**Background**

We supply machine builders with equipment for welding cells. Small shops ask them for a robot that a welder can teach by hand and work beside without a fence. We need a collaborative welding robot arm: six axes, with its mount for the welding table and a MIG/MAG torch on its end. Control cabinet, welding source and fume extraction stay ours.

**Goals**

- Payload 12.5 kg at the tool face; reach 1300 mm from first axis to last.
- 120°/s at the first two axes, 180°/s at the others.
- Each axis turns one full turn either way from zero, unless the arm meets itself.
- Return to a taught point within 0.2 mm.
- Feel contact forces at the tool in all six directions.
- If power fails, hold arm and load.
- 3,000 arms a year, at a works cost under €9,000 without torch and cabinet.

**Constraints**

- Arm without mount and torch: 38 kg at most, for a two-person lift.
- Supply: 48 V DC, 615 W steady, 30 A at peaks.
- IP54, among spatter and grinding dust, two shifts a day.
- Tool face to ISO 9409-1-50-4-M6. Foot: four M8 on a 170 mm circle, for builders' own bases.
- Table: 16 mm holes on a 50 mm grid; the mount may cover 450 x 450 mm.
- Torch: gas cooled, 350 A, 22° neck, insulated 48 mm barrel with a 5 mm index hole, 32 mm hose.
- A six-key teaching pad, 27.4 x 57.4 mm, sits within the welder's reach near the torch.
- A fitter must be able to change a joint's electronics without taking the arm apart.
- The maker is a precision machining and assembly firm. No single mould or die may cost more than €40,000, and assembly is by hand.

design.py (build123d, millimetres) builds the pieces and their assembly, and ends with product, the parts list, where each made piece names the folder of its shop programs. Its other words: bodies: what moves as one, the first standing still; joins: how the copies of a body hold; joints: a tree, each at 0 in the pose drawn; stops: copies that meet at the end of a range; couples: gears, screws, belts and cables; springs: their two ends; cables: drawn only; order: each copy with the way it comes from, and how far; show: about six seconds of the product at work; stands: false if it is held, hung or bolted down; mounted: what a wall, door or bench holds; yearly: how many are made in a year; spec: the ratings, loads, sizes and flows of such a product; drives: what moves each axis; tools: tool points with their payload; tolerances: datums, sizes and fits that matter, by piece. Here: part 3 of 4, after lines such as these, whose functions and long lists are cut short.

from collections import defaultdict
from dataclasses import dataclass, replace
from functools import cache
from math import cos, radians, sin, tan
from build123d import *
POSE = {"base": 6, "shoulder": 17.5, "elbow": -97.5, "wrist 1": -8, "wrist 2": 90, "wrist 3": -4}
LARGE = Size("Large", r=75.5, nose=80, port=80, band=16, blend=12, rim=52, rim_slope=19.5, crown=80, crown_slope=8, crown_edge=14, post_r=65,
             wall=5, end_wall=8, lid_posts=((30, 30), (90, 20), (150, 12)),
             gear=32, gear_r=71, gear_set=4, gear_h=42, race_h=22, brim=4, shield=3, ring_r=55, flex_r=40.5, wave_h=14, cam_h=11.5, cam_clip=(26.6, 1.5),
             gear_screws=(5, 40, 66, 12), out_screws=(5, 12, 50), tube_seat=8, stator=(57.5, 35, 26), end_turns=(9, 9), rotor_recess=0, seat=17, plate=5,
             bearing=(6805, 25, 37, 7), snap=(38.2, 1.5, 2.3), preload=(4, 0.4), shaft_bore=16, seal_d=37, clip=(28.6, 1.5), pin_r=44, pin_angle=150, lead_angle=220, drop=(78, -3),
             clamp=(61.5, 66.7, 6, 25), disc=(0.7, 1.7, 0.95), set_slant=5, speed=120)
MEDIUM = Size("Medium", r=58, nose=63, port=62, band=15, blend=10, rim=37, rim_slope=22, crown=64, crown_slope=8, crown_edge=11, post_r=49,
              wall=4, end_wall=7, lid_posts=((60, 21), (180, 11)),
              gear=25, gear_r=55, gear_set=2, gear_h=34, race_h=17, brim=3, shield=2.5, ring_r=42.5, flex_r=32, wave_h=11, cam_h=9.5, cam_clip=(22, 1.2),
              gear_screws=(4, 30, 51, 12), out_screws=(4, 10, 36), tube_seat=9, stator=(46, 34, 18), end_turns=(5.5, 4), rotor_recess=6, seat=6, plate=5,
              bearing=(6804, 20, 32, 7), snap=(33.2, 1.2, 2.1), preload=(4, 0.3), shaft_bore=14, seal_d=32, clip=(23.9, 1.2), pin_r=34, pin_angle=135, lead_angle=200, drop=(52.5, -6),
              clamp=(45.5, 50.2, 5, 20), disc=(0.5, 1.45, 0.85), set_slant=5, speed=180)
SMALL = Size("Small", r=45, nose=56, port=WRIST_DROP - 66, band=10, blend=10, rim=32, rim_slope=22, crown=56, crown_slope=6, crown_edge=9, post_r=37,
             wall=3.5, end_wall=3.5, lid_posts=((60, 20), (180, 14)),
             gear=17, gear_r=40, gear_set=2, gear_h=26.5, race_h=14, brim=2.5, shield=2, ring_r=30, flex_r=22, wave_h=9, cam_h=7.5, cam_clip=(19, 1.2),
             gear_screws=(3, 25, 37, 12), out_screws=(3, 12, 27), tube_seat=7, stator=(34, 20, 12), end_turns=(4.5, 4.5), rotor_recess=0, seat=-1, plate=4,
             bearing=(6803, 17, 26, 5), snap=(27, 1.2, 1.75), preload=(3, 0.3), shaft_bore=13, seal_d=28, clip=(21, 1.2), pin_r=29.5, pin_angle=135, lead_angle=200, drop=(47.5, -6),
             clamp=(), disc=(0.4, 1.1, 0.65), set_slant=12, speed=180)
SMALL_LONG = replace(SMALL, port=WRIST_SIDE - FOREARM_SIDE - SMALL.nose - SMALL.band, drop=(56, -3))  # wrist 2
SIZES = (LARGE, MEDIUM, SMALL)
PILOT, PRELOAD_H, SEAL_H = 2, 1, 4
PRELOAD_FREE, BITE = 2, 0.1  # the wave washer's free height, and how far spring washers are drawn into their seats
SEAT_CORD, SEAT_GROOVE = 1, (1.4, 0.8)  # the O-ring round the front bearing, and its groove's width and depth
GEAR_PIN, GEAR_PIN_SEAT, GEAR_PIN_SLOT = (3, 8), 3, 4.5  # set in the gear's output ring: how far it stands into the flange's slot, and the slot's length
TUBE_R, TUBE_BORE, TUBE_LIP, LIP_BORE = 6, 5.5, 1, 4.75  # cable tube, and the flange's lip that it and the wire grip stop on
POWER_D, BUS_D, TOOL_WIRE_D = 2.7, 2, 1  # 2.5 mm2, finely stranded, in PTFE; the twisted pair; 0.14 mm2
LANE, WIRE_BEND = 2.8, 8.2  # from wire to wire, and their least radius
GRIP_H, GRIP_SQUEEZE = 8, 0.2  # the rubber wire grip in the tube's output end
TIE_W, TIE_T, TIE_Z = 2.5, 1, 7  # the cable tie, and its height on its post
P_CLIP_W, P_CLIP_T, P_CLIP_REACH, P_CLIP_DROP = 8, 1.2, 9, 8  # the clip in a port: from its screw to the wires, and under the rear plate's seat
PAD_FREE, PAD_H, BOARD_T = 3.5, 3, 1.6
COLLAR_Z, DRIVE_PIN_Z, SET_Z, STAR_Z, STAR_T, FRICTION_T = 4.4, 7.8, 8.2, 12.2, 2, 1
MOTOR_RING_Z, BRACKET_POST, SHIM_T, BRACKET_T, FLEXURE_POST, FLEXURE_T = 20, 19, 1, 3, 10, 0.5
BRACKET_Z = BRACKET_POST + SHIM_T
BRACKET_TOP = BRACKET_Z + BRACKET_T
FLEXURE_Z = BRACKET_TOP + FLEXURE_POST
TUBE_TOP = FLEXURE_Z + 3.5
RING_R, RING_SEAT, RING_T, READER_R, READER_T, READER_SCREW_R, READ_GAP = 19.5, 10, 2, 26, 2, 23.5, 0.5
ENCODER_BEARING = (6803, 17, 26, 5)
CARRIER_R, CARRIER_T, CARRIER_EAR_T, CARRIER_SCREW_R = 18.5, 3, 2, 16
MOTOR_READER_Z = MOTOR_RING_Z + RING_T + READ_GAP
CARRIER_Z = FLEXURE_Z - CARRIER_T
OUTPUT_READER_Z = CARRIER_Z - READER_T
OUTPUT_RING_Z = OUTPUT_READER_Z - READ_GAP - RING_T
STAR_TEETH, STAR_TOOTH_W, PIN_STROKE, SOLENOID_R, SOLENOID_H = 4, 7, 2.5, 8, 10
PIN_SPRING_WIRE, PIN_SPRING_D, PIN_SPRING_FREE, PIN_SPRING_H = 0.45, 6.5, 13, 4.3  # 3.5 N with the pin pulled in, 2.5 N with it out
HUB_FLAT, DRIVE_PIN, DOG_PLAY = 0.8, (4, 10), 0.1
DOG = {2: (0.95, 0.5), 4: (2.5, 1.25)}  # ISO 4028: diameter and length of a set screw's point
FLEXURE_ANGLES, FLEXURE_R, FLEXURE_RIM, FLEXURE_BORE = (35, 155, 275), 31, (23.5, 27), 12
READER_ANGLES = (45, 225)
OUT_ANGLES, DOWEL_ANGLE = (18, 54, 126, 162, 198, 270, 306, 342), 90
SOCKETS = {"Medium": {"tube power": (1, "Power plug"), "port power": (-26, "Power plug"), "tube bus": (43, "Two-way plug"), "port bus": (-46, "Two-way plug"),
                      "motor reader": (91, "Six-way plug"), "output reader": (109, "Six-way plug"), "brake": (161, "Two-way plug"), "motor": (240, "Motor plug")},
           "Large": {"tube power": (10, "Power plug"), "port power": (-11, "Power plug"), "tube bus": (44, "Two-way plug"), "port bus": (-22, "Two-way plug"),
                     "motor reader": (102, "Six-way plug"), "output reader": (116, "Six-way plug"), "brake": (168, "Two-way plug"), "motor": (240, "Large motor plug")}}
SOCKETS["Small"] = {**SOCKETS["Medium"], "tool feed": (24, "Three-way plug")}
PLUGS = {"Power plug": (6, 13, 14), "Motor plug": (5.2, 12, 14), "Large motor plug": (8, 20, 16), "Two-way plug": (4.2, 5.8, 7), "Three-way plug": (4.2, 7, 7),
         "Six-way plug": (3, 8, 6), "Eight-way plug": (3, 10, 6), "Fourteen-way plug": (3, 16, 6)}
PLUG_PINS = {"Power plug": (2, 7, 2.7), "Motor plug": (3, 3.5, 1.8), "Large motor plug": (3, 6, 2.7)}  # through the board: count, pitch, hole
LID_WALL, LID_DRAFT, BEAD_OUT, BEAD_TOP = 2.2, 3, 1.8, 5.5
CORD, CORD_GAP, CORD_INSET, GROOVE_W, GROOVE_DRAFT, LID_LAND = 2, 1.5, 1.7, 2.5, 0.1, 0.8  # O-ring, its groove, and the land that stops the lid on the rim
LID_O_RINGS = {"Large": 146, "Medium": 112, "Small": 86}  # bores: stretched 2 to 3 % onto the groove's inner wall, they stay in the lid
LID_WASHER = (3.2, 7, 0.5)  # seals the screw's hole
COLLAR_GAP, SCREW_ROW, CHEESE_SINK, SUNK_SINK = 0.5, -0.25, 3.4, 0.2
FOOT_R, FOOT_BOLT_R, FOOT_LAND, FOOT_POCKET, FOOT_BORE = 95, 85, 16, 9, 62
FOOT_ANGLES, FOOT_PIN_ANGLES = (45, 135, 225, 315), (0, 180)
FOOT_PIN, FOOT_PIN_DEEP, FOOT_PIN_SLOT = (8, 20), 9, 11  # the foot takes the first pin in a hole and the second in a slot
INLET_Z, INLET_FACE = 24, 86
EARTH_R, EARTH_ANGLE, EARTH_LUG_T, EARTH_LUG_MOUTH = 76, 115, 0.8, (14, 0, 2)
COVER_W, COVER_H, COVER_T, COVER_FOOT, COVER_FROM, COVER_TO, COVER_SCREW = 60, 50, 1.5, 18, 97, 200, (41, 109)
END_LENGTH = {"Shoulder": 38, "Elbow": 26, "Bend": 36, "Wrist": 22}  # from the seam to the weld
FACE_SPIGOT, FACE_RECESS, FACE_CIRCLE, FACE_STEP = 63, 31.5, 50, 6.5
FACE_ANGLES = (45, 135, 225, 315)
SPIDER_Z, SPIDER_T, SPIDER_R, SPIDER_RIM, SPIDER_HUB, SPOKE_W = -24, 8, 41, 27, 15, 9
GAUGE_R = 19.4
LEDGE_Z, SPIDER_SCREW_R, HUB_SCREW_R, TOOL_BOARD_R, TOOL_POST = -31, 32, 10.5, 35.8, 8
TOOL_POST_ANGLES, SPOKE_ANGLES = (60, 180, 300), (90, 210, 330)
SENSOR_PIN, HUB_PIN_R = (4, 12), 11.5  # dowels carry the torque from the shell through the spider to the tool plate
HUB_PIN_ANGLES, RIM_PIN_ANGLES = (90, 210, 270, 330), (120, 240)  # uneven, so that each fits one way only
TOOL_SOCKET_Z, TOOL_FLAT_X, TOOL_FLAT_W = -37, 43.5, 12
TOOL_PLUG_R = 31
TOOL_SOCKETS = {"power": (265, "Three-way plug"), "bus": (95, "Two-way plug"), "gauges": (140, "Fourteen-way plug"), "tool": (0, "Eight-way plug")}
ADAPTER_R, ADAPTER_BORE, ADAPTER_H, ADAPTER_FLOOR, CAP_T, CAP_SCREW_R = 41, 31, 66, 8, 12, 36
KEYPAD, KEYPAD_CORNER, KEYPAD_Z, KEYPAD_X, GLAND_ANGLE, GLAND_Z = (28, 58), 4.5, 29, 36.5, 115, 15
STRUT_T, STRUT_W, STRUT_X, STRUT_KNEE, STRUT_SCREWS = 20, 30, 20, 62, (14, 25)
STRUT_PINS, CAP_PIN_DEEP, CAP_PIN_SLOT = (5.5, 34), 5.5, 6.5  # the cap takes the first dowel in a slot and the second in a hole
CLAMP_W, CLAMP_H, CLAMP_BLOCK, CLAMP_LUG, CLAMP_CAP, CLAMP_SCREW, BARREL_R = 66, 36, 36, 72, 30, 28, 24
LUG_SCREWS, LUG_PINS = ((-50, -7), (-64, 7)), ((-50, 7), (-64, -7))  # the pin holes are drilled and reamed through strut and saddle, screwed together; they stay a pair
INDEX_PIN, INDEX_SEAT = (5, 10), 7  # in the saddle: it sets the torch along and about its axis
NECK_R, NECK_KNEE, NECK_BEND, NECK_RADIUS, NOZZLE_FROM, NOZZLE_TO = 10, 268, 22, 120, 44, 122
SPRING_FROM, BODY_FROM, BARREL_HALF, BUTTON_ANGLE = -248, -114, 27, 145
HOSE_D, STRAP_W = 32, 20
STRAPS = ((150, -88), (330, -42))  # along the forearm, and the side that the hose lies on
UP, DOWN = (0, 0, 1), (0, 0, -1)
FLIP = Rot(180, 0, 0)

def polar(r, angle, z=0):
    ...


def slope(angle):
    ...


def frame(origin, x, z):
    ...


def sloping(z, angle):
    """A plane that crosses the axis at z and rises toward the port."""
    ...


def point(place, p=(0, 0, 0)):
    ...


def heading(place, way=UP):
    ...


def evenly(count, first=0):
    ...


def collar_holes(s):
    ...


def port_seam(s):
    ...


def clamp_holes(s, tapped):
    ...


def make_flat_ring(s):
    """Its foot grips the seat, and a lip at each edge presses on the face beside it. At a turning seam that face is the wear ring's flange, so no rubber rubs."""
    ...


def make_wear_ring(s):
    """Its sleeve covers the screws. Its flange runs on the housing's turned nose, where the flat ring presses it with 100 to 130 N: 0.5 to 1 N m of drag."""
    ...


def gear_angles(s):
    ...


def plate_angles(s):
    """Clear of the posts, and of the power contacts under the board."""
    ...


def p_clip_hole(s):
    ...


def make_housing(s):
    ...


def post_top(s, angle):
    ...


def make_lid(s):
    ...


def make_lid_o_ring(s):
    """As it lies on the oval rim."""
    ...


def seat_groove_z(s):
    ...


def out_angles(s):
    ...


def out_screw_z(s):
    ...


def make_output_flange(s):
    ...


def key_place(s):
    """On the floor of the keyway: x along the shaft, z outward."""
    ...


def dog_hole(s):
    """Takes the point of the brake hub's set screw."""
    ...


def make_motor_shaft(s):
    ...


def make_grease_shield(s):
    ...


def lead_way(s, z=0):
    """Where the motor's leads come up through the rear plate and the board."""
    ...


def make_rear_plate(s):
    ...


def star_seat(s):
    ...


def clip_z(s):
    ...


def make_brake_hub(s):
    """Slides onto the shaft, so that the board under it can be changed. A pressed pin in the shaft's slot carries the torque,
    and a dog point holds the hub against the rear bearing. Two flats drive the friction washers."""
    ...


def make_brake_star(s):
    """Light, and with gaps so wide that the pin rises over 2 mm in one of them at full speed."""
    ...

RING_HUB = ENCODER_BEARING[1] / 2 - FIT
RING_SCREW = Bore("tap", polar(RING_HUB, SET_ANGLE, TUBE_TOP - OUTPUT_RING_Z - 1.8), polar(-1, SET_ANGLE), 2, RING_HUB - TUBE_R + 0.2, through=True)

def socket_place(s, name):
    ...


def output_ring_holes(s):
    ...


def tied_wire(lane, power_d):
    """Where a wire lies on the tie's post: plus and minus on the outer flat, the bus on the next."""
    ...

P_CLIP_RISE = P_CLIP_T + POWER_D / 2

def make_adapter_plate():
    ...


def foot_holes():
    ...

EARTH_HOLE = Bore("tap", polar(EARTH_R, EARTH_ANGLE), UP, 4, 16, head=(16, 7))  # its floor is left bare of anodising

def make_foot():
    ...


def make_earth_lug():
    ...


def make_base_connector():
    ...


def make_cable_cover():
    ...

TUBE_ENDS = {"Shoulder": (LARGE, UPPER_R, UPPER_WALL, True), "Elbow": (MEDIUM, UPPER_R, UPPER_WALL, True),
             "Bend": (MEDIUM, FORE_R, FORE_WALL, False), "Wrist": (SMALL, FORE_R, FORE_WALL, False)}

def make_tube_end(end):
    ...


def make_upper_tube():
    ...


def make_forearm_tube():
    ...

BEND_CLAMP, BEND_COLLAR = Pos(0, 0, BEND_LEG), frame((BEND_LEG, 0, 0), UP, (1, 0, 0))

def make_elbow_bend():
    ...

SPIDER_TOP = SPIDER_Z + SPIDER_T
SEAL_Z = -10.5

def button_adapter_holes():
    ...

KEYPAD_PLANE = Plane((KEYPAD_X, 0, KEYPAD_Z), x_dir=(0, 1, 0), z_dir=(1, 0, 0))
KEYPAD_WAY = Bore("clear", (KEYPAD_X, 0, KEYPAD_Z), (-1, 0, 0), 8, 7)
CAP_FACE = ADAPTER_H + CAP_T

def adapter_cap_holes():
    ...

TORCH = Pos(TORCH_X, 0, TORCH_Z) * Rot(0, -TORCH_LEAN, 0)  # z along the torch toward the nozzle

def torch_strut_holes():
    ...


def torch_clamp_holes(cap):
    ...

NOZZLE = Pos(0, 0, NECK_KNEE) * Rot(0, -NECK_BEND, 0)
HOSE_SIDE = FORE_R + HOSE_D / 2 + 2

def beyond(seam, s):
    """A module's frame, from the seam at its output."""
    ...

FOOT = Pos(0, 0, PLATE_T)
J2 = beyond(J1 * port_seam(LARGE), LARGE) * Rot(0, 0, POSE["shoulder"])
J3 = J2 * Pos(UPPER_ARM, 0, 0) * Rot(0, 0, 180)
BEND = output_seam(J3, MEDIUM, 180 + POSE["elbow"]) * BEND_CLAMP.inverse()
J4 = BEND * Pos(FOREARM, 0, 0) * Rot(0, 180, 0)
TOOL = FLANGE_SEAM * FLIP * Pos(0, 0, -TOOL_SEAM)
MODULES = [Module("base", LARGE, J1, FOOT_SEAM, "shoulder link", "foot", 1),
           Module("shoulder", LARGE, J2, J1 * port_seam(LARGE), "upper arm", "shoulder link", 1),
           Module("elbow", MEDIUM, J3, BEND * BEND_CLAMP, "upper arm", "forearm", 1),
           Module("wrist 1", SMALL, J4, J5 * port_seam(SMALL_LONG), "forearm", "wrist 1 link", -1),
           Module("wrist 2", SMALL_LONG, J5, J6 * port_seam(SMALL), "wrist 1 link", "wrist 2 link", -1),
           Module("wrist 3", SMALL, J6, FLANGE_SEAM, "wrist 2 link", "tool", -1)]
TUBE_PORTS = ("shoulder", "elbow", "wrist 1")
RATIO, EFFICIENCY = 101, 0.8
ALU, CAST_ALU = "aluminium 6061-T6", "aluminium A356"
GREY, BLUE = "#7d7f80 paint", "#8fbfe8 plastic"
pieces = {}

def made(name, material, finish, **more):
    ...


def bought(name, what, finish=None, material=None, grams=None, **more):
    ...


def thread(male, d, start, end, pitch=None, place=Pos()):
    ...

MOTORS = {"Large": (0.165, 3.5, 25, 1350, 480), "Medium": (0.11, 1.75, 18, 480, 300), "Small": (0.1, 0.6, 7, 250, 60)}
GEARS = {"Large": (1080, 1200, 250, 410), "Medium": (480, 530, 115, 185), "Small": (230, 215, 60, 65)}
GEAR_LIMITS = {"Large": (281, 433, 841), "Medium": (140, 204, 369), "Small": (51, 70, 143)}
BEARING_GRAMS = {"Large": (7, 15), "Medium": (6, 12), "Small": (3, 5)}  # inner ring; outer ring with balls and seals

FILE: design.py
for size in SIZES:
    n = size.name
    constant, rated, amps, stator_grams, rotor_grams = MOTORS[n]
    motor = f"frameless servo motor {2 * size.stator[0]:g} x {size.stator[2]}, 48 V, {constant} N m/A, {rated} N m rated, {constant * amps:.1f} N m at {amps} A peak"
    gear = (f"strain wave reducer size {size.gear}, {RATIO}:1, high-torque hat type, {2 * size.gear_r:g} x {size.gear_h:g}, with sealed crossed roller bearing, "
            f"{size.gear_screws[3]} holes on {2 * size.gear_screws[2]:g}; to order: cam bored {size.bearing[1] + 3} x {size.cam_h}, output tapped M{size.out_screws[0]} on {2 * size.out_screws[2]:g}")
    made(f"{n} housing", CAST_ALU, GREY)
    made(f"{n} lid", "PC-ABS", BLUE)
    made(f"{n} flat ring", "rubber NBR", "black rubber")
    made(f"{n} wear ring", "PTFE", "white plastic", flexible=True)
    made(f"{n} motor shaft", "alloy steel 42CrMo4", "steel")
    made(f"{n} brake hub", "steel C45", "blackened steel")
    made(f"{n} brake star", "spring steel", "blackened steel")
    made(f"{n} friction washer", "phosphor bronze", "bronze")
    made(f"{n} cable tube", "stainless steel 304", "stainless steel")
    made(f"{n} encoder bracket", "aluminium 5052-H32", "aluminium")
    made(f"{n} drive board", "FR4", "green plastic")
    for part in ("output flange", "grease shield", "rear plate"):
        made(f"{n} {part}", ALU, "aluminium")
    for part in ("clamp half", "tapped clamp half") if size.clamp else ():
        made(f"{n} {part}", ALU, "aluminium")
    bought(f"{n} stator", motor, "copper", grams=stator_grams)
    bought(f"{n} rotor", motor, "steel", grams=rotor_grams)
    for part, grams in zip(("gear outer ring", "gear output ring", "flexspline", "wave generator"), GEARS[n]):
        bought(f"{n} {part}", gear, "steel", grams=grams)
    pieces[f"{n} gear output ring"]["threads"] = [{"male": False, "d": h.d, "pitch": h.lead, "from": h.at, "to": (*h.at[:2], h.at[2] + h.depth)} for h in output_ring_holes(size)]
    for part, grams in zip(("inner", "outer"), BEARING_GRAMS[n]):
        bought(f"{n} bearing {part} ring", f"ball bearing {size.bearing[0]}-2RS, with a contact seal on each side", "steel", "bearing steel 100Cr6", grams)
    bought(f"{n} bearing O-ring", f"O-ring {size.bearing[2]} x {SEAT_CORD} NBR, 70 Shore A", "black rubber", "rubber NBR", 0.1)
    bought(f"{n} shaft seal", f"radial shaft seal {size.bearing[1] + 5} x {size.seal_d} x {SEAL_H} NBR", "black rubber", "rubber NBR", 2)
    bought(f"{n} preload washer", f"wave washer for a {size.bearing[2]} mm bearing, {size.preload[0]} waves, {size.preload[1]} thick, {PRELOAD_FREE} free, {PRELOAD_H} fitted",
           "steel", "spring steel", 0.5, flexible=True)
    bought(f"{n} disc spring", f"disc spring {2 * star_seat(size):g} x {size.disc[0]}, {size.disc[1]} free, {size.disc[2]} fitted", "steel", "spring steel", round(4.2 * size.disc[0], 1), flexible=True)
    bought(f"{n} circlip", f"circlip DIN 471 {2 * star_seat(size):g} x {size.clip[1]}", "blackened steel", "spring steel", 2, flexible=True)
    bought(f"{n} cam circlip", f"circlip DIN 471 {size.bearing[1] + 3} x {size.cam_clip[1]}", "blackened steel", "spring steel", 2, flexible=True)
    bought(f"{n} snap ring", f"circlip for bores, without lugs, SB {size.bearing[2]} x {size.snap[1]}", "blackened steel", "spring steel", round(0.7 * size.snap[1] * size.snap[2], 1), flexible=True)
    bought(f"{n} thermal pad", f"self-adhesive thermal gap pad {PAD_FREE} mm, 3 W/mK, for joint size {size.gear}", "#b98f9c plastic", "silicone", 5)
    bought(f"{n} lid O-ring", f"O-ring {LID_O_RINGS[n]} x {CORD} NBR, 50 Shore A", "black rubber", "rubber NBR", 1.4)

made("Long port housing", CAST_ALU, GREY)
made("Elbow bend", CAST_ALU, GREY)
made("Flexure plate", "stainless spring steel 301", "stainless steel")
made("Reader carrier", "aluminium 5052-H32", "aluminium")
made("Cable cover", "galvanised steel DX51D", "zinc steel")
made("Sensor spider", "aluminium 7075-T6", "aluminium")
made("Tool board", "FR4", "green plastic")
for n in ("Adapter plate", "Foot", "Upper tube", "Forearm tube", *[f"{end} tube end" for end in TUBE_ENDS], "Sensor shell", "Tool plate",
          "Button adapter", "Adapter cap", "Torch strut", "Torch clamp", "Torch clamp cap"):
    made(n, ALU, "aluminium")

SOLENOID = (f"pull solenoid {2 * SOLENOID_R} x {SOLENOID_H}, 48 ohm, 48 V pulse and 1 W hold, {PIN_STROKE} mm stroke, "
            f"with hardened locking plunger and return spring {PIN_SPRING_WIRE} x {PIN_SPRING_D}, {PIN_SPRING_FREE} free")
bought("Brake solenoid", SOLENOID, "zinc steel", grams=12, threads=[thread(True, 4, 0, -4)])
bought("Brake pin", SOLENOID, "steel", grams=7)
bought("Brake pin spring", SOLENOID, "steel", grams=0.15)
bought("Encoder reader", f"magnetic encoder reader with two opposed heads, {2 * READER_R} mm ring board, SPI, 3.3 V", "green plastic", grams=8)
for part in ("inner", "outer"):
    bought(f"Encoder bearing {part} ring", f"BEARING {ENCODER_BEARING[0]}")
bought("Motor encoder ring", "magnetic encoder ring 39 x 20", "black plastic", "stainless steel 430", 12)
bought("Output encoder ring", "absolute magnetic encoder ring 39 x 12 with 17 mm set-screw hub, 19 bit", "black plastic", "stainless steel 430", 24,
       threads=[thread(False, 2, 0, RING_HUB - TUBE_R, place=Plane(RING_SCREW.at, z_dir=RING_SCREW.way).location)])
bought("Post shim", "setting washer 3.2 x 6, chosen from 0.4 to 1.6 thick in steps of 0.05", "steel", "stainless steel 304", 0.15)
for name, d in (("Wire", POWER_D), ("Tool wire", TOOL_WIRE_D)):
    bought(f"{name} grip", f"slit strain relief insert for an 11 mm bore, three holes for wires of {d:g}, {d:g} and {BUS_D} mm", "black rubber", "rubber NBR", 0.8)
    bought(f"{name} tie", f"cable tie {TIE_W} x 100, heat stabilised", "black plastic", "PA6", 0.15, flexible=True)
bought("P-clip", "cable clamp for a flat bundle 8 x 2.5, M3 fixing", "black plastic", "PA6", 0.5)
bought("Tube grommet", "tube end bush 11 x 8.4", "black plastic", "PA6", 0.2)
bought("Lid washer", "NYLON M3")
bought("Lead grommet", "slit insulating grommet 7 x 5.6", "black plastic", "PA6", 0.2)
bought("Board spacer", "spacer 3.2 x 6 x 3", "brass", "brass C360", 0.5)

bought("Shaft key", "parallel key DIN 6885 A 3 x 3 x 6", "steel", "steel C45", 0.4)
bought("Power plug", "2-pole board header with single latched 3.5 mm plug contacts, keyed as pin and socket, 30 A", "#c8452c plastic", grams=4)
bought("Motor plug", "MR30 3-way board socket with keyed plug, 30 A peak", "#e0b428 plastic", grams=2)
bought("Large motor plug", "MR60 3-way board socket with keyed plug, 30 A", "#e0b428 plastic", grams=7)
for name, kind in (("Two", "GH 2"), ("Three", "GH 3"), ("Six", "SH 6"), ("Eight", "SH 8"), ("Fourteen", "SH 14")):
    bought(f"{name}-way plug", f"JST {kind}-way board socket with keyed plug", "#e6dcc0 plastic", grams=0.3)
bought("Earth lug", "crimp ring terminal M4 for 2.5 mm2, serrated, tinned", "zinc steel", "copper", 1)
for d, length, grams in ((2, 3, 0.05), (4, 6, 0.4)):
    bought(f"Set screw M{d}x{length}", f"dog point set screw ISO 4028 M{d}x{length}, pre-coated", "blackened steel", "alloy steel 42CrMo4", grams,
           threads=[thread(True, d, 0, DOG[d][1] - length)])
bought("Seam screw", "ISO 14580 M4x10 T20, pre-coated", "zinc steel", "bolt steel 23MnB4", 1.6, threads=[thread(True, 4, 0, -10)])
bought("Sunk seam screw", "DIN 965 M4x10 T20 countersunk, pre-coated", "zinc steel", "bolt steel 23MnB4", 1.1, threads=[thread(True, 4, -2.2, -10)])
bought("Base connector", "M23 panel connector, 5 poles and earth, 30 A, M20 thread", "chrome", "brass C360", 60, threads=[thread(True, 20, 0, -10)])
bought("Tool socket", "M8 panel connector, 8 pole", "chrome", "brass C360", 5, threads=[thread(True, 8, 0, -7, 1), thread(True, 8, 2.5, 7, 1)])
bought("Keypad plug", "M8 angled plug, 8 pole, with moulded lead", "black plastic", grams=8, threads=[thread(False, 8, 3, 7, 1)])
bought("Keypad gland", "cable gland M8 for 3 to 5 mm", "chrome", "brass C360", 6, threads=[thread(True, 8, 0, -6)])
bought("Keypad", "self-adhesive membrane keypad, 6 keys, 24 V", "#2b302d plastic", "PET", 6)
bought("Tool O-ring", "O-ring 78 x 2 NBR", "black rubber", "rubber NBR", 1)
bought("Strain gauge", "foil shear gauge, full bridge, 1000 ohm, compensated for aluminium", "#c98a2b plastic", grams=0.02)
MIG = "MIG/MAG machine torch 350 A, gas cooled, 22 degree neck, insulated barrel with index hole"
bought("Torch body", MIG, "black plastic", grams=330)
bought("Torch barrel", MIG, "aluminium", grams=290, threads=[thread(True, 40, 20, 50, 1.5)])
bought("Torch spring", MIG, "chrome", grams=110)
bought("Torch nut", "torch neck nut M40 x 1.5", "black plastic", "PA6-GF30", 65, threads=[thread(False, 40, 20, 50, 1.5)])
NECK, NECK_END = "torch swan neck 22 degrees, 350 A, sleeved copper, with ferrule", NOZZLE_FROM + 20
bought("Torch neck", NECK, "black plastic", "copper", 380, threads=[thread(True, 20, NOZZLE_FROM, NECK_END, 1.5, NOZZLE), thread(False, 8, NECK_END, NECK_END - 10, 1, NOZZLE)])
bought("Neck ring", NECK, "chrome", "brass C360", 20)
bought("Gas nozzle", "conical gas nozzle 16, with insulating threaded insert", "#a8946c paint", "copper", 90, threads=[thread(False, 20, NOZZLE_FROM, NECK_END, 1.5)])
bought("Gas diffuser", "gas diffuser and tip holder M6", "brass", "brass C360", 30, threads=[thread(False, 6, NOZZLE_FROM + 48, NOZZLE_FROM + 38), thread(True, 8, NECK_END, NECK_END - 8, 1)])
bought("Contact tip", "contact tip M6 for 1.2 mm wire", "copper", "copper", 12, threads=[thread(True, 6, NOZZLE_FROM + 48, NOZZLE_FROM + 40)])
bought("Hose strap", f"hook-and-loop strap {STRAP_W} wide", "black fabric", "fabric", 8)

POSTS = {TOOL_POST: 6, FLEXURE_POST: 6, BRACKET_POST: 8, **{length: 8 for size in SIZES for _, length in size.lid_posts}}  # length: stud
for length, stud in POSTS.items():
    bought(f"Post M3x{length}", f"hexagon spacer M3 x {length}, male-female", "chrome", "free-cutting steel 11SMnPb30", round(0.17 * length, 1),
           threads=[thread(True, 3, 0, -stud), thread(False, 3, length, length - 6)])

# ================================================================ where each copy lies, what holds it, and the order of assembly
places, joins = defaultdict(list), []
bodies = defaultdict(list, foot=[])
joints, couples, drives, springs, stops = [], [], [], [], []


def fit(piece, body, place):
    """Adds a copy of the piece to that body, and gives its name."""
    places[piece].append(place)
    bodies[body].append(f"{piece}-{len(places[piece])}")
    return bodies[body][-1]


STANDARDS = {"Cap": "ISO4762", "Button": "ISO7380"}


def screws(kind, m, length, body, spots):
    """They go in with medium thread locker, unless their step says dry. Cap screws are of grade 12.9."""
    piece = f"{kind} screw M{m}x{length}"
    bought(piece, f"{STANDARDS[kind]} M{m}x{length}")
    return [fit(piece, body, spot) for spot in spots]


def dowel(d, length, body, place, into, join="press"):
    bought(f"Dowel {d}x{length}", f"ISO2338 {d}x{length}")
    joins.append([pin := fit(f"Dowel {d}x{length}", body, place), into, join])
    return pin


def around(place, r, angles, z):
    return [place * Rot(0, 0, a) * Pos(r, 0, z) for a in angles]


def seated(place, hole, depth=None):
    """Where a screw's head bears in that hole."""
    depth = (hole.head[1] if hole.head else 0) if depth is None else depth
    return place * Plane(Vector(hole.at) + Vector(hole.way) * depth, z_dir=-Vector(hole.way)).location


def put(copies, place=None, way=UP, travel=60):
    step = {"put": [copies] if isinstance(copies, str) else list(copies)}
    return step if place is None else {**step, "from": heading(place, way), "travel": travel}


def aside(name, steps, place, way=UP, travel=120):
    return [{"group": name, "steps": steps}, put(f"@{name}", place, way, travel)]


def drive_train(m):
    """Motor, shaft, gear and output flange go into the housing."""
    s, h, out, spin = m.size, m.place, beyond(m.seam, m.size), f"{m.joint} rotor"
    own = lambda part, body, z=0, place=h: fit(f"{s.name} {part}", body, place * Pos(0, 0, z))
    deep = 2 * s.r + 30
    housing = fit("Long port housing", m.link, h) if s is SMALL_LONG else own("housing", m.link)
    stator, plate, shield, outer, flexspline = (own(part, m.link) for part in ("stator", "rear plate", "grease shield", "gear outer ring", "flexspline"))
    shaft, rotor, wave = (own(part, spin) for part in ("motor shaft", "rotor", "wave generator"))
    ring, flange = (own(part, m.output, place=out) for part in ("gear output ring", "output flange"))
    tube = own("cable tube", m.output)
    seal, preload, snap = own("shaft seal", m.link, s.shield_z), own("preload washer", m.output, s.front_z - PRELOAD_H), own("snap ring", m.link, s.snap_z)
    rear = [own("bearing inner ring", spin, s.rear_z), own("bearing outer ring", m.link, s.rear_z)]
    front = [own("bearing inner ring", spin, s.front_z), own("bearing outer ring", m.output, s.front_z)]
    o_ring = own("bearing O-ring", m.output, seat_groove_z(s))
    key, circlip = fit("Shaft key", spin, h * key_place(s)), own("cam circlip", spin, s.cam_clip_z)
    # The dowel is a slip fit, bonded with anaerobic retaining compound, so that no press bears on the crossed rollers.
    pin = dowel(*GEAR_PIN, m.output, out * Pos(polar(s.out_screws[2], DOWEL_ANGLE, s.gear_z - GEAR_PIN_SEAT)), ring, "glue")
    plate_screws = screws("Button", 3, 10, m.link, around(h, s.post_r, plate_angles(s), s.plate_top))
    gear_screws = screws("Cap", *s.gear_screws[:2], m.link, [p * FLIP for p in around(h, s.gear_screws[2], gear_angles(s), s.race_z)])
    out_screws = screws("Cap", *s.out_screws[:2], m.output, [p * FLIP for p in around(out, s.out_screws[2], out_angles(s), out_screw_z(s))])
    joins.extend([[stator, housing, "glue"], [rotor, shaft, "glue"], [tube, flange, "press"], [seal, shield, "press"], [wave, shaft, "press"],
                  [rear[0], shaft, "press"], [front[0], shaft, "press"]])

    reversed_mount = s is LARGE  # base and shoulder turn their own housings
    on, moves = (m.output, m.link) if reversed_mount else (m.link, m.output)
    axis = {"type": "hinge", "at": point(h), "axis": heading(h, (0, 0, m.sense))}
    # No hard stops: the controller keeps the links off each other and off the table, which leaves the elbow about 160 degrees each way
    joints.append({"name": m.joint, "on": on, "moves": moves, **axis, "range": [-360 - POSE[m.joint], 360 - POSE[m.joint]]})
    joints.append({"name": spin, "on": m.link, "moves": spin, **axis})
    couples.append({"follows": spin, "drive": m.joint, "ratio": -RATIO if reversed_mount else RATIO, "between": [wave, ring], "unit": True})
    (constant, steady, amps, *_), limits = MOTORS[s.name], GEAR_LIMITS[s.name]
    rated, peak = (min(int(torque * RATIO * EFFICIENCY), limit) for torque, limit in zip((steady, constant * amps), limits))
    drives.append({"joint": m.joint, "by": [stator, rotor], "rated": rated, "peak": peak, "speed": s.speed, "brake": True})
    # Each bearing is pressed by its inner ring alone: a sleeve backs the rear one through the plate, and the front one goes on before the flange.
    steps = [put(housing), put(stator, h, DOWN, deep),
             *aside(f"{m.joint} plate", [put(plate), put(rear, h, DOWN), put(snap, h, DOWN)], h, UP, deep), put(plate_screws, h, UP, deep),
             *aside(f"{m.joint} shaft", [put(shaft), put(rotor, h, DOWN, deep)], h, DOWN, deep),
             *aside(f"{m.joint} shield", [put(shield), put(seal, h, DOWN)], h, DOWN), put(key, h, (1, 0, 0), 8),
             put([wave, flexspline, outer, ring], h, DOWN), put(gear_screws, h, DOWN), put(circlip, h, DOWN), put(pin, h, DOWN), put(front, h, DOWN),
             *aside(f"{m.joint} flange", [put(flange), put(o_ring, h), put(tube, h), put(preload, h, UP, deep)], h, DOWN, deep), put(out_screws, h, DOWN)]
    return steps, plate, tube


def brake(m):
    """The solenoid's pin, and the star that slips between two friction washers."""
    s, spin = m.size, f"{m.joint} rotor"
    top = m.place * Pos(0, 0, s.board_top)
    own = lambda part, z: fit(f"{s.name} {part}", spin, top * Pos(0, 0, z))
    stand = m.place * Pos(polar(s.pin_r, s.pin_angle, s.plate_top))
    slide, clutch = f"{m.joint} brake pin", f"{m.joint} slip clutch"
    solenoid, pin, spring = fit("Brake solenoid", m.link, stand), fit("Brake pin", slide, stand), fit("Brake pin spring", m.link, stand * Pos(0, 0, SOLENOID_H))
    hub = fit(f"{s.name} brake hub", spin, m.place)
    star = fit(f"{s.name} brake star", clutch, top * Pos(0, 0, STAR_Z) * Rot(0, 0, s.pin_angle + 180 / STAR_TEETH))
    stack = [own("friction washer", STAR_Z - FRICTION_T), star, own("friction washer", STAR_Z + STAR_T),
             own("disc spring", clip_z(s) - s.disc[2]), own("circlip", clip_z(s)), fit("Motor encoder ring", spin, top * Pos(0, 0, MOTOR_RING_Z))]
    joins.append([stack[-1], hub, "glue"])
    drive_pin = dowel(*DRIVE_PIN, spin, top * frame((s.shaft_bore / 2 + 0.1, 0, DRIVE_PIN_Z), UP, (1, 0, 0)), hub)
    set_screw = seated(m.place, dog_hole(s), DOG[4][1] - 6 + DOG_PLAY / 2)  # its shoulder seats on the hole's edge at 0.4 N m, and its point holds by shape
    joints.append({"name": clutch, "type": "hinge", "on": spin, "moves": clutch, "at": point(top), "axis": heading(top), "holds_by": [stack[2], star]})
    joints.append({"name": slide, "type": "slide", "on": m.link, "moves": slide, "at": point(stand), "axis": heading(stand), "range": [0, PIN_STROKE]})
    stops.extend({"joint": slide, "at": end, "between": [pin, solenoid]} for end in (0, PIN_STROKE))
    springs.append({"copy": spring, "from": [m.link, point(stand, (0, 0, SOLENOID_H))], "to": [slide, point(stand, (0, 0, SOLENOID_H + PIN_SPRING_H))]})
    drives.append({"joint": slide, "by": [solenoid, pin], "rated": 4, "peak": 5, "speed": 700})
    return [put([solenoid, pin, spring], top, UP, 90), *aside(f"{m.joint} brake", [put(hub), put(drive_pin, top, (1, 0, 0), 20), *[put(part, top, UP, 20) for part in stack]], top),
            put(fit("Set screw M4x6", spin, set_screw), set_screw, UP, s.r)]


def power_d(m):
    """Of the two power wires in that module's cable tube."""
    return TOOL_WIRE_D if m.output == "tool" else POWER_D


def tie_place(s):
    return Rot(0, 0, s.tie_angle) * Pos(FLEXURE_R, 0, s.board_top + BRACKET_TOP + TIE_Z)


def encoders(m):
    """The shims are chosen with a depth gauge, so that the floor of the bracket's recess lies 0.5 +-0.05 over the motor's ring.
    That takes spacers, board and lower posts out of the lid's height too: its O-ring keeps 16 to 25 % of squeeze."""
    s, h = m.size, m.place
    level = lambda z: h * Pos(0, 0, s.board_top + z)
    reader = lambda face: [put(fit("Encoder reader", m.link, face), face), put(screws("Cap", 2, 4, m.link, around(face, READER_SCREW_R, READER_ANGLES, READER_T)), face)]
    shims = [fit("Post shim", m.link, p) for p in around(level(BRACKET_POST), s.post_r, s.posts, 0)]
    on_bracket = [put(fit(f"{s.name} encoder bracket", m.link, level(BRACKET_Z))), *reader(level(MOTOR_READER_Z)),
                  put(posts := [fit(f"Post M3x{FLEXURE_POST}", m.link, p) for p in around(level(BRACKET_TOP), FLEXURE_R, [*FLEXURE_ANGLES, s.tie_angle], 0)], h)]
    lid_posts = [fit(f"Post M3x{length}", m.link, *around(level(BRACKET_TOP), s.post_r, [a], 0)) for a, length in s.posts.items()]
    # The output encoder is built aside and slid onto the tube. Its plate is screwed down where it then lies, and the set screw comes last, so the arms rest unbent.
    carrier, ring = fit("Reader carrier", m.link, level(CARRIER_Z)), fit("Output encoder ring", m.output, level(OUTPUT_RING_Z))
    bearing = [fit(f"Encoder bearing {part} ring", body, level(OUTPUT_READER_Z)) for part, body in (("inner", m.output), ("outer", m.link))]
    on_carrier = [put(carrier), put(bearing, h, DOWN), *reader(level(CARRIER_Z) * FLIP), put(ring, h, DOWN), put(fit("Flexure plate", m.link, level(FLEXURE_Z)), h),
                  put(screws("Cap", 2, 3, m.link, around(level(FLEXURE_Z), CARRIER_SCREW_R, FLEXURE_ANGLES, FLEXURE_T)), h)]
    ring_screw = seated(level(OUTPUT_RING_Z), RING_SCREW)
    # The bearing is pressed into the carrier with retaining compound, which holds it when the warm aluminium lets go.
    joins.extend([[bearing[0], ring, "glue"], [bearing[1], carrier, "press"]])
    return [put(shims, h), *aside(f"{m.joint} bracket", on_bracket, h), put(lid_posts, h), *aside(f"{m.joint} output encoder", on_carrier, h),
            put(screws("Button", 3, 5, m.link, around(level(FLEXURE_Z), FLEXURE_R, FLEXURE_ANGLES, FLEXURE_T)), h),
            put(fit("Set screw M2x3", m.output, ring_screw), ring_screw, UP, s.r)], posts[-1]


def wire_anchors(m, tube, post):
    """The tie holds the wires to the housing and the grip holds them to the output, so the twist stays between the two and reaches no plug.
    A port that leads into an arm tube has a clip, which bears the long run; any other faces the next module's grip."""
    s, h, name = m.size, m.place, "Wire" if power_d(m) == POWER_D else "Tool wire"
    grommet, tie = fit("Tube grommet", m.output, h * Pos(0, 0, s.board_top + TUBE_TOP)), fit(f"{name} tie", m.link, h * tie_place(s))
    grip = fit(f"{name} grip", m.output, beyond(m.seam, s) * Pos(0, 0, s.tube_z))
    joins.extend([[grommet, tube, "glue"], [grip, tube, "press"], [tie, post, "tie"]])
    steps = [put(grommet, h), put(grip, h, DOWN), {"put": [tie], "in_place": "tied"}]
    if m.joint in TUBE_PORTS:
        screw = seated(h, p_clip_hole(s), -2 * P_CLIP_T)
        steps += [put(fit("P-clip", m.link, h * Pos(p_clip_hole(s).at)), screw), put(screws("Button", 3, 8, m.link, [screw]), screw)]
    return steps


def electronics(m, plate, tube):
    """Board, brake and encoders go on from the lid's end."""
    s, h = m.size, m.place
    top = h * Pos(0, 0, s.board_top)
    pad = fit(f"{s.name} thermal pad", m.link, h * Pos(0, 0, s.plate_top))
    spacers = [fit("Board spacer", m.link, p) for p in around(h, s.post_r, s.posts, s.plate_top)]
    grommet = fit("Lead grommet", m.link, h * Pos(lead_way(s, s.plate_top)))
    board = fit(f"{s.name} drive board", m.link, top * Pos(0, 0, -BOARD_T))
    plugs = [fit(plug, m.link, top * socket_place(s, name)) for name, (_, plug) in SOCKETS[s.name].items()]
    posts = [fit(f"Post M3x{BRACKET_POST}", m.link, p) for p in around(top, s.post_r, s.posts, 0)]
    readers, tie_post = encoders(m)
    joins.append([pad, plate, "glue"])
    joins.extend([plug, board, "solder"] for plug in plugs)  # only the socket is soldered, and its plug pulls out
    return [put([pad, grommet, *spacers], h, UP, 90), *aside(f"{m.joint} board", [put(board), put(plugs, h)], h), put(posts, h, UP, 90), *brake(m),
            *readers, *wire_anchors(m, tube, tie_post)]


def module(m, place, way=UP):
    steps, *carriers = drive_train(m)
    return aside(f"{m.joint} module", steps + electronics(m, *carriers), place, way, 40)


def clamped(s, seam, body):
    """Two half clamps and their two tangential screws, tightened to 9 N m (M6) or 5.5 N m (M5): 170 MPa under the heads."""
    halves = [fit(f"{s.name} tapped clamp half", body, seam * Rot(0, 0, 180)), fit(f"{s.name} clamp half", body, seam)]
    bolts = screws("Cap", *s.clamp[2:], body, [seated(seam, hole) for hole in clamp_holes(s, False)])
    return [put(halves[0], seam, (0, -1, 0), 90), put(halves[1], seam, (0, 1, 0), 90), put(bolts, seam, (0, 1, 0))]


def screwed(s, seam, body):
    """A row of radial screws, the countersunk ones first."""
    spots = [("Sunk seam screw", seated(seam, hole, SUNK_SINK)) if hole.sink else ("Seam screw", seated(seam, hole)) for hole in collar_holes(s)[::-1] if hole.kind != "dot"]
    return [put(fit(piece, body, spot), spot, UP, 20) for piece, spot in spots]


def sealed(s, seam, body, turning):
    # Both rings are closed: each waits on the next housing and is stretched over the seam
    return [{"put": [fit(f"{s.name} {part}", body, seam)], "in_place": "opened"} for part in ("wear ring", "flat ring")[not turning:]]


def closed(m):
    """The lid's screws go in dry, on nylon washers, so that no chemical cracks the PC-ABS."""
    s, h = m.size, m.place
    o_ring = fit(f"{s.name} lid O-ring", m.link, h * sloping(s.rim + CORD_GAP / 2 / cos(radians(s.rim_slope)), s.rim_slope).location)
    spots = [h * Pos(polar(s.post_r, a, post_top(s, a) + LID_WALL)) for a in s.posts]
    return [put(o_ring, h), put(fit(f"{s.name} lid", m.link, h), h), put([fit("Lid washer", m.link, spot) for spot in spots], h),
            put(screws("Cap", 3, 8, m.link, [spot * Pos(0, 0, LID_WASHER[2]) for spot in spots]), h)]


def arm_tube(piece, body, ends):
    """A tube with a flared end welded into each mouth; ends: name and seam."""
    (first, start), _ = ends
    tube = fit(piece, body, start * Pos(0, 0, END_LENGTH[first]))
    flares = [(fit(f"{end} tube end", body, seam), seam) for end, seam in ends]
    joins.extend([flare, tube, "weld"] for flare, _ in flares)
    return aside(piece.lower(), [put(tube), *[put(flare, seam, DOWN) for flare, seam in flares]], start, UP, 40)


INLET = seated(FOOT, foot_holes()[-1])
EARTH = FOOT * frame(polar(EARTH_R, EARTH_ANGLE, EARTH_HOLE.head[1]), polar(-1, EARTH_ANGLE), DOWN)


def stand():
    plate, foot = fit("Adapter plate", "foot", Pos()), fit("Foot", "foot", FOOT)
    pins = [dowel(*FOOT_PIN, "foot", p, plate) for p in around(FOOT, FOOT_BOLT_R, FOOT_PIN_ANGLES, -12)]
    bolts = screws("Cap", 8, 30, "foot", [seated(FOOT, hole) for hole in foot_holes()[:4]])
    cover_screws = screws("Button", 5, 10, "foot", [FOOT * Pos(side * COVER_SCREW[0], COVER_SCREW[1], COVER_T) for side in (-1, 1)])
    wired = [put(foot), put(fit("Base connector", "foot", INLET), INLET), put(fit("Earth lug", "foot", EARTH), EARTH), put(screws("Cap", 4, 8, "foot", [EARTH * Pos(0, 0, EARTH_LUG_T)]), EARTH)]
    return [put(plate), put(pins, FOOT), *aside("wired foot", wired, FOOT), put(bolts, FOOT, UP, 100),
            put(fit("Cable cover", "foot", FOOT), FOOT), put(cover_screws, FOOT)]


TOOL_BOARD = TOOL * Pos(0, 0, LEDGE_Z - TOOL_POST) * FLIP
TOOL_OUTLET = TOOL * frame((TOOL_FLAT_X, 0, TOOL_SOCKET_Z), UP, (1, 0, 0))
GAUGES = [p * face for p in around(TOOL, GAUGE_R, SPOKE_ANGLES, SPIDER_Z) for face in (FLIP, frame((0, SPOKE_W / 2, SPIDER_T / 2), UP, (0, 1, 0)))]  # under and beside each spoke


def tool_plug_place(name):
    """These sockets lie flat, with their mouths toward the axis."""
    angle, plug = TOOL_SOCKETS[name]
    return TOOL_BOARD * Rot(0, 0, angle) * frame((TOOL_PLUG_R, 0, BOARD_T + PLUGS[plug][0] / 2), UP, (-1, 0, 0))


def tool_flange():
    shell, spider, plate = (fit(piece, "tool", TOOL) for piece in ("Sensor shell", "Sensor spider", "Tool plate"))
    gauges = [fit("Strain gauge", "tool", p) for p in GAUGES]
    board, plugs = fit("Tool board", "tool", TOOL_BOARD), [fit(plug, "tool", tool_plug_place(name)) for name, (_, plug) in TOOL_SOCKETS.items()]
    behind = lambda r, angles, z: [p * FLIP for p in around(TOOL, r, angles, z)]
    joins.extend([*[[gauge, spider, "glue"] for gauge in gauges], *[[plug, board, "solder"] for plug in plugs]])  # only the sockets are soldered
    pins = lambda r, angles, z, into: [dowel(*SENSOR_PIN, "tool", p, into) for p in around(TOOL, r, angles, z - SENSOR_PIN[1] / 2)]
    # The O-ring is stretched over the plate's rim
    sensor = [put(plate), {"put": [fit("Tool O-ring", "tool", TOOL * Pos(0, 0, SEAL_Z))], "in_place": "opened"},
              put(pins(HUB_PIN_R, HUB_PIN_ANGLES, SPIDER_TOP, plate), TOOL, DOWN), put(spider, TOOL, DOWN), put(gauges, TOOL, DOWN),
              put(screws("Cap", 4, 14, "tool", behind(HUB_SCREW_R, evenly(6), SPIDER_Z)), TOOL, DOWN)]
    return aside("tool flange", [
        put(shell), put(pins(SPIDER_SCREW_R, RIM_PIN_ANGLES, SPIDER_Z, shell), TOOL), *aside("force sensor", sensor, TOOL),
        put(screws("Cap", 4, 14, "tool", behind(SPIDER_SCREW_R, evenly(6, 30), LEDGE_Z)), TOOL, DOWN),
        put(fit("Tool socket", "tool", TOOL_OUTLET), TOOL_OUTLET),
        put([fit(f"Post M3x{TOOL_POST}", "tool", p) for p in behind(SPIDER_SCREW_R, TOOL_POST_ANGLES, LEDGE_Z)], TOOL, DOWN),
        *aside("tool board", [put(board), put(plugs, TOOL_BOARD)], TOOL_BOARD),
        put(screws("Button", 3, 6, "tool", around(TOOL_BOARD, SPIDER_SCREW_R, TOOL_POST_ANGLES, BOARD_T)), TOOL_BOARD)], TOOL, UP, 40)


KEYPAD_INLET = seated(TOOL, button_adapter_holes()[-1])
GUN = TOOL * TORCH


def welding_kit():
    adapter, cap, strut = (fit(piece, "tool", TOOL) for piece in ("Button adapter", "Adapter cap", "Torch strut"))
    clamp, clamp_cap, body, barrel, spring, nut, neck = (fit(f"Torch {part}", "tool", GUN) for part in ("clamp", "clamp cap", "body", "barrel", "spring", "nut", "neck"))
    nozzle, diffuser, tip = (fit(piece, "tool", GUN * NOZZLE) for piece in ("Gas nozzle", "Gas diffuser", "Contact tip"))
    ferrule, keypad = fit("Neck ring", "tool", GUN * Pos(0, 0, 90)), fit("Keypad", "tool", TOOL * KEYPAD_PLANE.location)
    straps = [fit("Hose strap", "forearm", strap_place(*strap)) for strap in STRAPS]
    pins = [dowel(5, 28, "tool", GUN * frame((x, -STRUT_T / 2 + 1, z), UP, (0, 1, 0)), strut) for x, z in LUG_PINS]
    index = dowel(*INDEX_PIN, "tool", GUN * frame((-BARREL_R - INDEX_SEAT, 0, 0), UP, (1, 0, 0)), clamp)
    joins.extend([[keypad, adapter, "glue"], [clamp, barrel, "clamp"], [clamp_cap, barrel, "clamp"]])
    joins.extend([strap, "Forearm tube-1", "tie"] for strap in straps)  # drawn tight and closed by hook and loop
    side, front = (0, -1, 0), (1, 0, 0)
    return [put(dowel(6, 12, "tool", TOOL * Pos(FACE_CIRCLE / 2, 0, -5.5), adapter), TOOL), put(adapter, TOOL),
            put(screws("Cap", 6, 16, "tool", around(TOOL, FACE_CIRCLE / 2, FACE_ANGLES, ADAPTER_FLOOR)), TOOL, UP, 90), put(keypad, TOOL, (1, 0, 0)),
            put(fit("Keypad gland", "tool", KEYPAD_INLET), KEYPAD_INLET), put(fit("Keypad plug", "tool", TOOL_OUTLET), TOOL_OUTLET),
            *aside("torch bracket", [put(strut), put([dowel(5, 10, "tool", TOOL * Pos(x, 0, CAP_FACE - 5), strut) for x in STRUT_PINS], TOOL, DOWN), put(cap, TOOL, DOWN),
                                     put(screws("Cap", 6, 25, "tool", [TOOL * Pos(x, 0, ADAPTER_H - 2) * FLIP for x in STRUT_SCREWS]), TOOL, DOWN)], TOOL),
            put(screws("Cap", 5, 16, "tool", [seated(TOOL, hole) for hole in adapter_cap_holes()[:4]]), TOOL),
            put(clamp, GUN, (0, 1, 0)), put(pins, GUN, side), put(screws("Cap", 6, 20, "tool", [seated(TOOL, hole) for hole in torch_strut_holes()[:2]]), GUN, side),
            put(index, GUN, front), put([body, barrel, spring], GUN, front), put(clamp_cap, GUN, front),
            put(screws("Cap", 4, 20, "tool", [seated(GUN, hole) for hole in torch_clamp_holes(True)]), GUN, front),
            put([neck, ferrule], GUN), {"put": [nut], "along": neck}, *[put(part, GUN * NOZZLE, UP, 90) for part in (diffuser, tip, nozzle)],
            {"put": straps, "in_place": "tied"}]


def strap_place(along, side):
    """z runs along the forearm, x points to the hose."""
    return BEND * frame((along, 0, 0), (0, 1, 0), (1, 0, 0)) * Rot(0, 0, side)


BASE, SHOULDER, ELBOW, WRIST_1, WRIST_2, WRIST_3 = MODULES
UPPER_LOW, UPPER_HIGH, FORE_LOW, FORE_HIGH = J2 * port_seam(LARGE), J3 * port_seam(MEDIUM), BEND * BEND_COLLAR, J4 * port_seam(SMALL)
order = [*stand(),
         *module(BASE, BASE.seam), *clamped(LARGE, BASE.seam, "foot"),
         *module(SHOULDER, SHOULDER.seam), *clamped(LARGE, SHOULDER.seam, "shoulder link"),
         *arm_tube("Upper tube", "upper arm", [("Shoulder", UPPER_LOW), ("Elbow", UPPER_HIGH)]), *clamped(LARGE, UPPER_LOW, "upper arm"),
         *module(ELBOW, UPPER_HIGH, DOWN), *clamped(MEDIUM, UPPER_HIGH, "upper arm"),
         put(fit("Elbow bend", "forearm", BEND), ELBOW.seam, DOWN), *clamped(MEDIUM, ELBOW.seam, "forearm"),
         *arm_tube("Forearm tube", "forearm", [("Bend", FORE_LOW), ("Wrist", FORE_HIGH)]), *screwed(MEDIUM, FORE_LOW, "forearm"),
         *module(WRIST_1, FORE_HIGH, DOWN), *screwed(SMALL, FORE_HIGH, "forearm"),
         *module(WRIST_2, WRIST_1.seam, DOWN), *screwed(SMALL, WRIST_1.seam, WRIST_1.output),
         *module(WRIST_3, WRIST_2.seam, DOWN), *screwed(SMALL, WRIST_2.seam, WRIST_2.output),
         *tool_flange(), *screwed(SMALL, WRIST_3.seam, "tool"),
         *sealed(LARGE, UPPER_LOW, "upper arm", False), *sealed(MEDIUM, UPPER_HIGH, "upper arm", False),
         *sealed(MEDIUM, FORE_LOW, "forearm", False), *sealed(SMALL, FORE_HIGH, "forearm", False),
         *[step for m in MODULES for step in sealed(m.size, m.seam, m.output, True) + closed(m)],
         *welding_kit()]

# ================================================================ wiring
WIRES = (("power", -1, POWER_D, "red plastic"), ("power", 0, POWER_D, "black plastic"), ("bus", 1, BUS_D, "white plastic"))  # socket, lane, diameter, colour
PORT_LOOP = 10
PHASE_D = {"Large": 2.4, "Medium": 2, "Small": 1.5}  # 2, 1.3 and 0.5 mm2


def via(body, place, spot, way):
    return [body, point(place, spot), heading(place, way)]


def backward(path):
    return [[body, spot, [-v for v in way]] for body, spot, way in path[::-1]]


def plug_top(m, name, across=0):
    """In the module's frame."""
    s = m.size
    return Vector(point(Pos(0, 0, s.board_top) * socket_place(s, name), (0, across, PLUGS[SOCKETS[s.name][name][1]][2])))


def pole(kind, lane, pitch=PLUG_PINS["Power plug"][1]):
    return (lane + 0.5) * pitch if kind == "power" else 0


FEED_PITCH = 2.5  # the outer two of three ways


def through_tube(m, kind, lane):
    """From the board up through the tie, over the flexure plate and down the cable tube, whose length takes the twist, to the grip."""
    s, fused = m.size, m is WRIST_3 and kind == "power"
    start = plug_top(m, "tool feed", pole(kind, lane, FEED_PITCH)) if fused else plug_top(m, f"tube {kind}", pole(kind, lane))
    spot, z = Vector(tied_wire(lane, power_d(m))), s.board_top + TUBE_TOP
    tied = Vector(point(tie_place(s), spot))
    rise, mouth, lift = Vector(tied.X, tied.Y, z), Vector(polar(lane * LANE, s.tie_angle + 90, z)), Vector(0, 0, WIRE_BEND)
    way = (mouth - rise).normalized()
    own = [(start, UP), (tied, UP), (rise, UP), (rise + way * WIRE_BEND + lift, way), (mouth - way * WIRE_BEND + lift, way), (mouth, DOWN)]
    if fused or kind == "bus":  # round the bracket's edge
        edge = Vector(point(tie_place(s), (spot.X + 3.5, spot.Y + 3, -TIE_Z - BRACKET_T / 2)))
        own.insert(1, (edge, (tied - start).normalized() + UP))
    return [via(m.link, m.place, *p) for p in own] + [via(m.output, m.seam, (0, lane * LANE, s.tube_z - s.seam_z + high), DOWN) for high in (GRIP_H, 0)]

def through_port(m, kind, lane):
    """From the board, out by the window and down the motor's sleeve: through the clip into the arm tube, or to the bend into the next module's grip."""
    s, start, y = m.size, plug_top(m, f"port {kind}", pole(kind, lane)), -lane * LANE
    drop = Vector(s.drop[0], s.drop[1] + y, start.Z)
    over = (start + drop) / 2 + Vector(0, 0, min((drop - start).length / 2, PORT_LOOP))
    if kind == "bus":  # round the outside of the power plug
        over = polar(s.board_r + 1, SOCKETS[s.name]["port power"][0] - 2, over.Z)
    path = [(start, UP), (over, (drop - start).normalized()), (drop, DOWN)]
    if m.joint in TUBE_PORTS:
        clip = Vector(p_clip_hole(s).at) + (P_CLIP_RISE, y - P_CLIP_REACH, -P_CLIP_W / 2)
        path += [(clip + (0, 0, P_CLIP_W / 2 + P_CLIP_DROP), DOWN), (clip, DOWN), (clip + (WIRE_BEND, 0, -WIRE_BEND), (1, 0, 0))]
    else:
        path += [((s.seam_x + s.tube_z - s.seam_z - WIRE_BEND, y, WIRE_BEND), DOWN)]
    return [via(m.link, m.place, *p) for p in path]


def harness(kind, lane):
    """The seven lengths of one wire, from the base connector to the tool board."""
    tube, port = (lambda m: through_tube(m, kind, lane)), (lambda m: through_port(m, kind, lane))
    return [tube(BASE) + [via("foot", INLET, (lane * LANE, 0, -25), UP), via("foot", INLET, (lane * LANE, 0, 0), UP)],
            tube(SHOULDER) + backward(port(BASE)),
            port(SHOULDER) + backward(port(ELBOW)),
            tube(ELBOW) + [via("forearm", FORE_LOW, (0, lane * LANE, 0), UP)] + backward(port(WRIST_1)),
            tube(WRIST_1) + backward(port(WRIST_2)),
            tube(WRIST_2) + backward(port(WRIST_3)),
            tube(WRIST_3) + [via("tool", tool_plug_place(kind), (0, pole(kind, lane, FEED_PITCH), PLUGS["Two-way plug"][2]), DOWN)]]


def module_leads(m):
    """Three phases, the solenoid's pair and a flat cable from each reader."""
    s, sockets, runs = m.size, SOCKETS[m.size.name], []
    for phase, colour in enumerate(("blue", "yellow", "brown")):
        spread, end = Vector(polar(1.5, 120 * phase + 170)), plug_top(m, "motor", PLUG_PINS[sockets["motor"][1]][1] * (1 - phase))
        side = Vector(point(Rot(0, 0, s.lead_angle), (s.lead_r, LANE * (phase - 1), end.Z) if s is LARGE else (s.post_r - 2, 2 + LANE * phase, end.Z + 4)))
        over = (side + end) / 2 + Vector(0, 0, (end - side).length / 2 * 0.9 + 1)
        runs.append((PHASE_D[s.name], colour, [(spread + lead_way(s, s.seat - 2), UP), (spread + lead_way(s, s.board_top), UP), (side, UP), (over, (end - side).normalized()), (end, DOWN)]))
    coil = Vector(polar(s.pin_r, s.pin_angle, s.plate_top + SOLENOID_H))
    for across, colour in ((-0.6, "red"), (0.6, "black")):
        end = plug_top(m, "brake", across)
        way = Vector(end.X - coil.X, end.Y - coil.Y).normalized()
        start = coil + way * SOLENOID_R + Vector(0, 0, across - 1)
        runs.append((0.6, colour, [(start, way), (end - way * 2.6 + Vector(0, 0, 2.8 + across), way), (end, DOWN)]))
    for name, z in (("motor reader", MOTOR_READER_Z + READER_T - 0.5), ("output reader", OUTPUT_READER_Z + READER_T / 2)):
        angle, end = sockets[name][0], plug_top(m, name)
        runs.append((0.5, "orange", [(polar(READER_R, angle, s.board_top + z), polar(1, angle)), (polar(READER_R + 4, angle, s.board_top + z), polar(1, angle)),
                                     ((end.X, end.Y, s.board_top + z - 6), DOWN), (end, DOWN)]))
    return [{"d": d, "finish": f"{colour} plastic", "through": [via(m.link, m.place, *p) for p in path]} for d, colour, path in runs]


def tool_leads():
    into = lambda name, y=0: via("tool", tool_plug_place(name), (0, y, PLUGS["Eight-way plug"][2]), DOWN)
    hole = lambda name, turn=0: via("tool", TOOL_BOARD, polar(3.5, TOOL_SOCKETS[name][0] + turn, BOARD_T / 2), UP)
    past_heads = lambda k: via("tool", TOOL * Rot(0, 0, SPOKE_ANGLES[k // 2]), (SPIDER_HUB - 1, 3 * (k % 2), SPIDER_Z - 6), (-1, -0.4 * (k % 2), -1))
    gauges = [[via("tool", p, (0, 0, 0.3), (-1, 0, 1)), past_heads(k), hole("gauges", 20 * (k - 2.5)), into("gauges", 1.4 * (k - 2.5))] for k, p in enumerate(GAUGES)]
    outlet = [via("tool", TOOL_OUTLET, (0, 0, -7), DOWN), via("tool", TOOL_OUTLET, (1, 0, -37), DOWN), hole("tool"), into("tool")]
    wrap = [via("tool", TOOL, polar(SMALL.r + 3, a, z), polar(1, a - 90, dz)) for a, z, dz in ((-75, -41, 0), (-120, -41, 0), (-160, -41, 0), (-200, -36, 0.3))]
    keypad = [via("tool", TOOL_OUTLET, (0, 16, 16), (0, 1, 0)), *wrap, via("tool", TOOL, polar(66, GLAND_ANGLE + 12, -6), polar(0.5, GLAND_ANGLE - 70, 1)),
              via("tool", KEYPAD_INLET, (0, 0, 9), DOWN), via("tool", KEYPAD_INLET, (0, 0, -12), DOWN), via("tool", TOOL, (20, 0, KEYPAD_Z), (1, 0, 0)), via("tool", TOOL, KEYPAD_WAY.at, (1, 0, 0))]
    return [*[{"d": 0.5, "finish": "orange plastic", "through": path} for path in (*gauges, outlet)], {"d": 4.5, "finish": "black rubber", "through": keypad}]


# The welding hose: power conductor, wire liner, gas tube and control leads in one sleeve.
hose = [via("tool", GUN, (0, 0, BODY_FROM), DOWN), via("tool", GUN, (0, 0, SPRING_FROM), DOWN),
        via("tool", TOOL, (263, 0, -172), (-0.45, 0, -1)), via("wrist 2 link", TOOL, (75, -35, -275), (-1, -0.15, 0)), via("forearm", BEND, (570, 84, -15), (-1, -0.25, -0.2)),
        *[via("forearm", strap_place(*strap), (HOSE_SIDE + 4, 0, 0), (0, sag, -1)) for strap, sag in zip(STRAPS[::-1], (-0.15, -0.35))],
        via("upper arm", Pos(), (150, -25, 620), (0.35, 0.05, -1)), via("shoulder link", Pos(), (258, 10, 330), (0.5, 0.3, -1)), via("foot", Pos(), (470, 230, 20), (0.6, 1, -0.2))]
NECK_TANGENT = NECK_RADIUS * slope(NECK_BEND / 2)
filler_wire = [*[via("tool", GUN, (0, 0, z), UP) for z in (BODY_FROM, NECK_KNEE - NECK_TANGENT)], *[via("tool", GUN * NOZZLE, (0, 0, z), UP) for z in (NECK_TANGENT, NOZZLE_TO + 4)]]

earth = [via("foot", EARTH, EARTH_LUG_MOUTH, (1, 0, 0)), via("foot", FOOT, polar(46, 105, 13), polar(1, 12, 0.6)), *[via("foot", FOOT, (0, y, INLET_Z - 3.5), (0, 1, 0)) for y in (60, INLET_FACE)]]

# Supply: one 48 V rail from the control cabinet, 13 A (615 W) on average and 30 A at most, through the 30 A base connector, 2.5 mm2 wires and 30 A contacts.
# A bridge draws its motor's power, not its phase current: the shoulder at peak torque and full speed takes 21 A. The controller plans all moves within the 30 A.
# Earth: a lead from the base connector to its own screw in the foot. The links carry 48 V only, and the torch's barrel is insulated from the welding current.
# Each drive board makes 12 V (gate drivers, 0.1 A) and 3.3 V (controller, RS-485 bus and both encoder readers, 0.2 A).
# Each motor: three leads to its own board's 100 V bridge. Each reader: a flat cable to an SPI socket.
# Each solenoid: two leads to the board's brake switch, which gives it 48 V (1 A) for 50 ms and then chops that down to 1 W.
# The tool board hangs on a 1 A fuse on wrist 3's board, ahead of its thin wires. It reads the six gauge bridges and feeds the M8 socket and its keypad with 24 V,
# through a switch that limits at 0.9 A and is off during reset. Both outputs are self-protected switches with a pull-down, a flyback diode and a suppressor.
# The stop button, in the cabinet's circuit, brakes the arm on its motors and then cuts the 48 V (stop category 1), and the springs lift all six brake pins.
# What the motors feed back goes into the cabinet's brake chopper, which lies on the arm's side of its blocking diode and holds the rail under 56 V.
# Each board watches the 48 V. If the supply fails at speed, its bridge opens all six transistors before its pin rises: the clutch alone brakes the gear.
cables = [*[{"d": TOOL_WIRE_D if path[-1][0] == "tool" else d, "finish": finish, "through": path} for kind, lane, d, finish in WIRES for path in harness(kind, lane)],
          *[lead for m in MODULES for lead in module_leads(m)], *tool_leads(), {"d": HOSE_D, "finish": "black fabric", "through": hose},
          {"d": 1.2, "finish": "copper", "through": filler_wire}, {"d": POWER_D, "finish": "#9fc131 plastic", "through": earth}]


def pose(*angles, seconds, **more):
    return {"move": dict(zip(POSE, angles)), "seconds": seconds, **more}


if __name__ == "__main__":
    assembly = Compound(children=[
        *[place * make_adapter_plate() for place in places["Adapter plate"]],  # Adapter plate
        *[place * make_cable_cover() for place in places["Cable cover"]],  # Cable cover
        *[place * make_foot() for place in places["Foot"]],  # Foot
        *[place * make_base_connector() for place in places["Base connector"]],  # Base connector
        *[place * make_earth_lug() for place in places["Earth lug"]],  # Earth lug
        *[place * make_upper_tube() for place in places["Upper tube"]],  # Upper tube
        *[place * make_forearm_tube() for place in places["Forearm tube"]],  # Forearm tube
        *[place * make_elbow_bend() for place in places["Elbow bend"]],  # Elbow bend
        *[place * make_tube_end("Shoulder") for place in places["Shoulder tube end"]],  # Shoulder tube end
        *[place * make_tube_end("Elbow") for place in places["Elbow tube end"]],  # Elbow tube end
        *[place * make_tube_end("Bend") for place in places["Bend tube end"]],  # Bend tube end
        *[place * make_tube_end("Wrist") for place in places["Wrist tube end"]],  # Wrist tube end
        *[place * make_housing(SMALL_LONG) for place in places["Long port housing"]],  # Long port housing
        *[place * make_housing(LARGE) for place in places["Large housing"]],  # Large housing
        *[place * make_lid(LARGE) for place in places["Large lid"]],  # Large lid
        *[place * make_lid_o_ring(LARGE) for place in places["Large lid O-ring"]],  # Large lid O-ring
        *[place * make_flat_ring(LARGE) for place in places["Large flat ring"]],  # Large flat ring
        *[place * make_wear_ring(LARGE) for place in places["Large wear ring"]],  # Large wear ring
        *[place * make_output_flange(LARGE) for place in places["Large output flange"]],  # Large output flange
        *[place * make_motor_shaft(LARGE) for place in places["Large motor shaft"]],  # Large motor shaft
        *[place * make_grease_shield(LARGE) for place in places["Large grease shield"]],  # Large grease shield
        *[place * make_rear_plate(LARGE) for place in places["Large rear plate"]],  # Large rear plate
        *[place * make_brake_hub(LARGE) for place in places["Large brake hub"]],  # Large brake hub
        *[place * make_brake_star(LARGE) for place in places["Large brake star"]],  # Large brake star
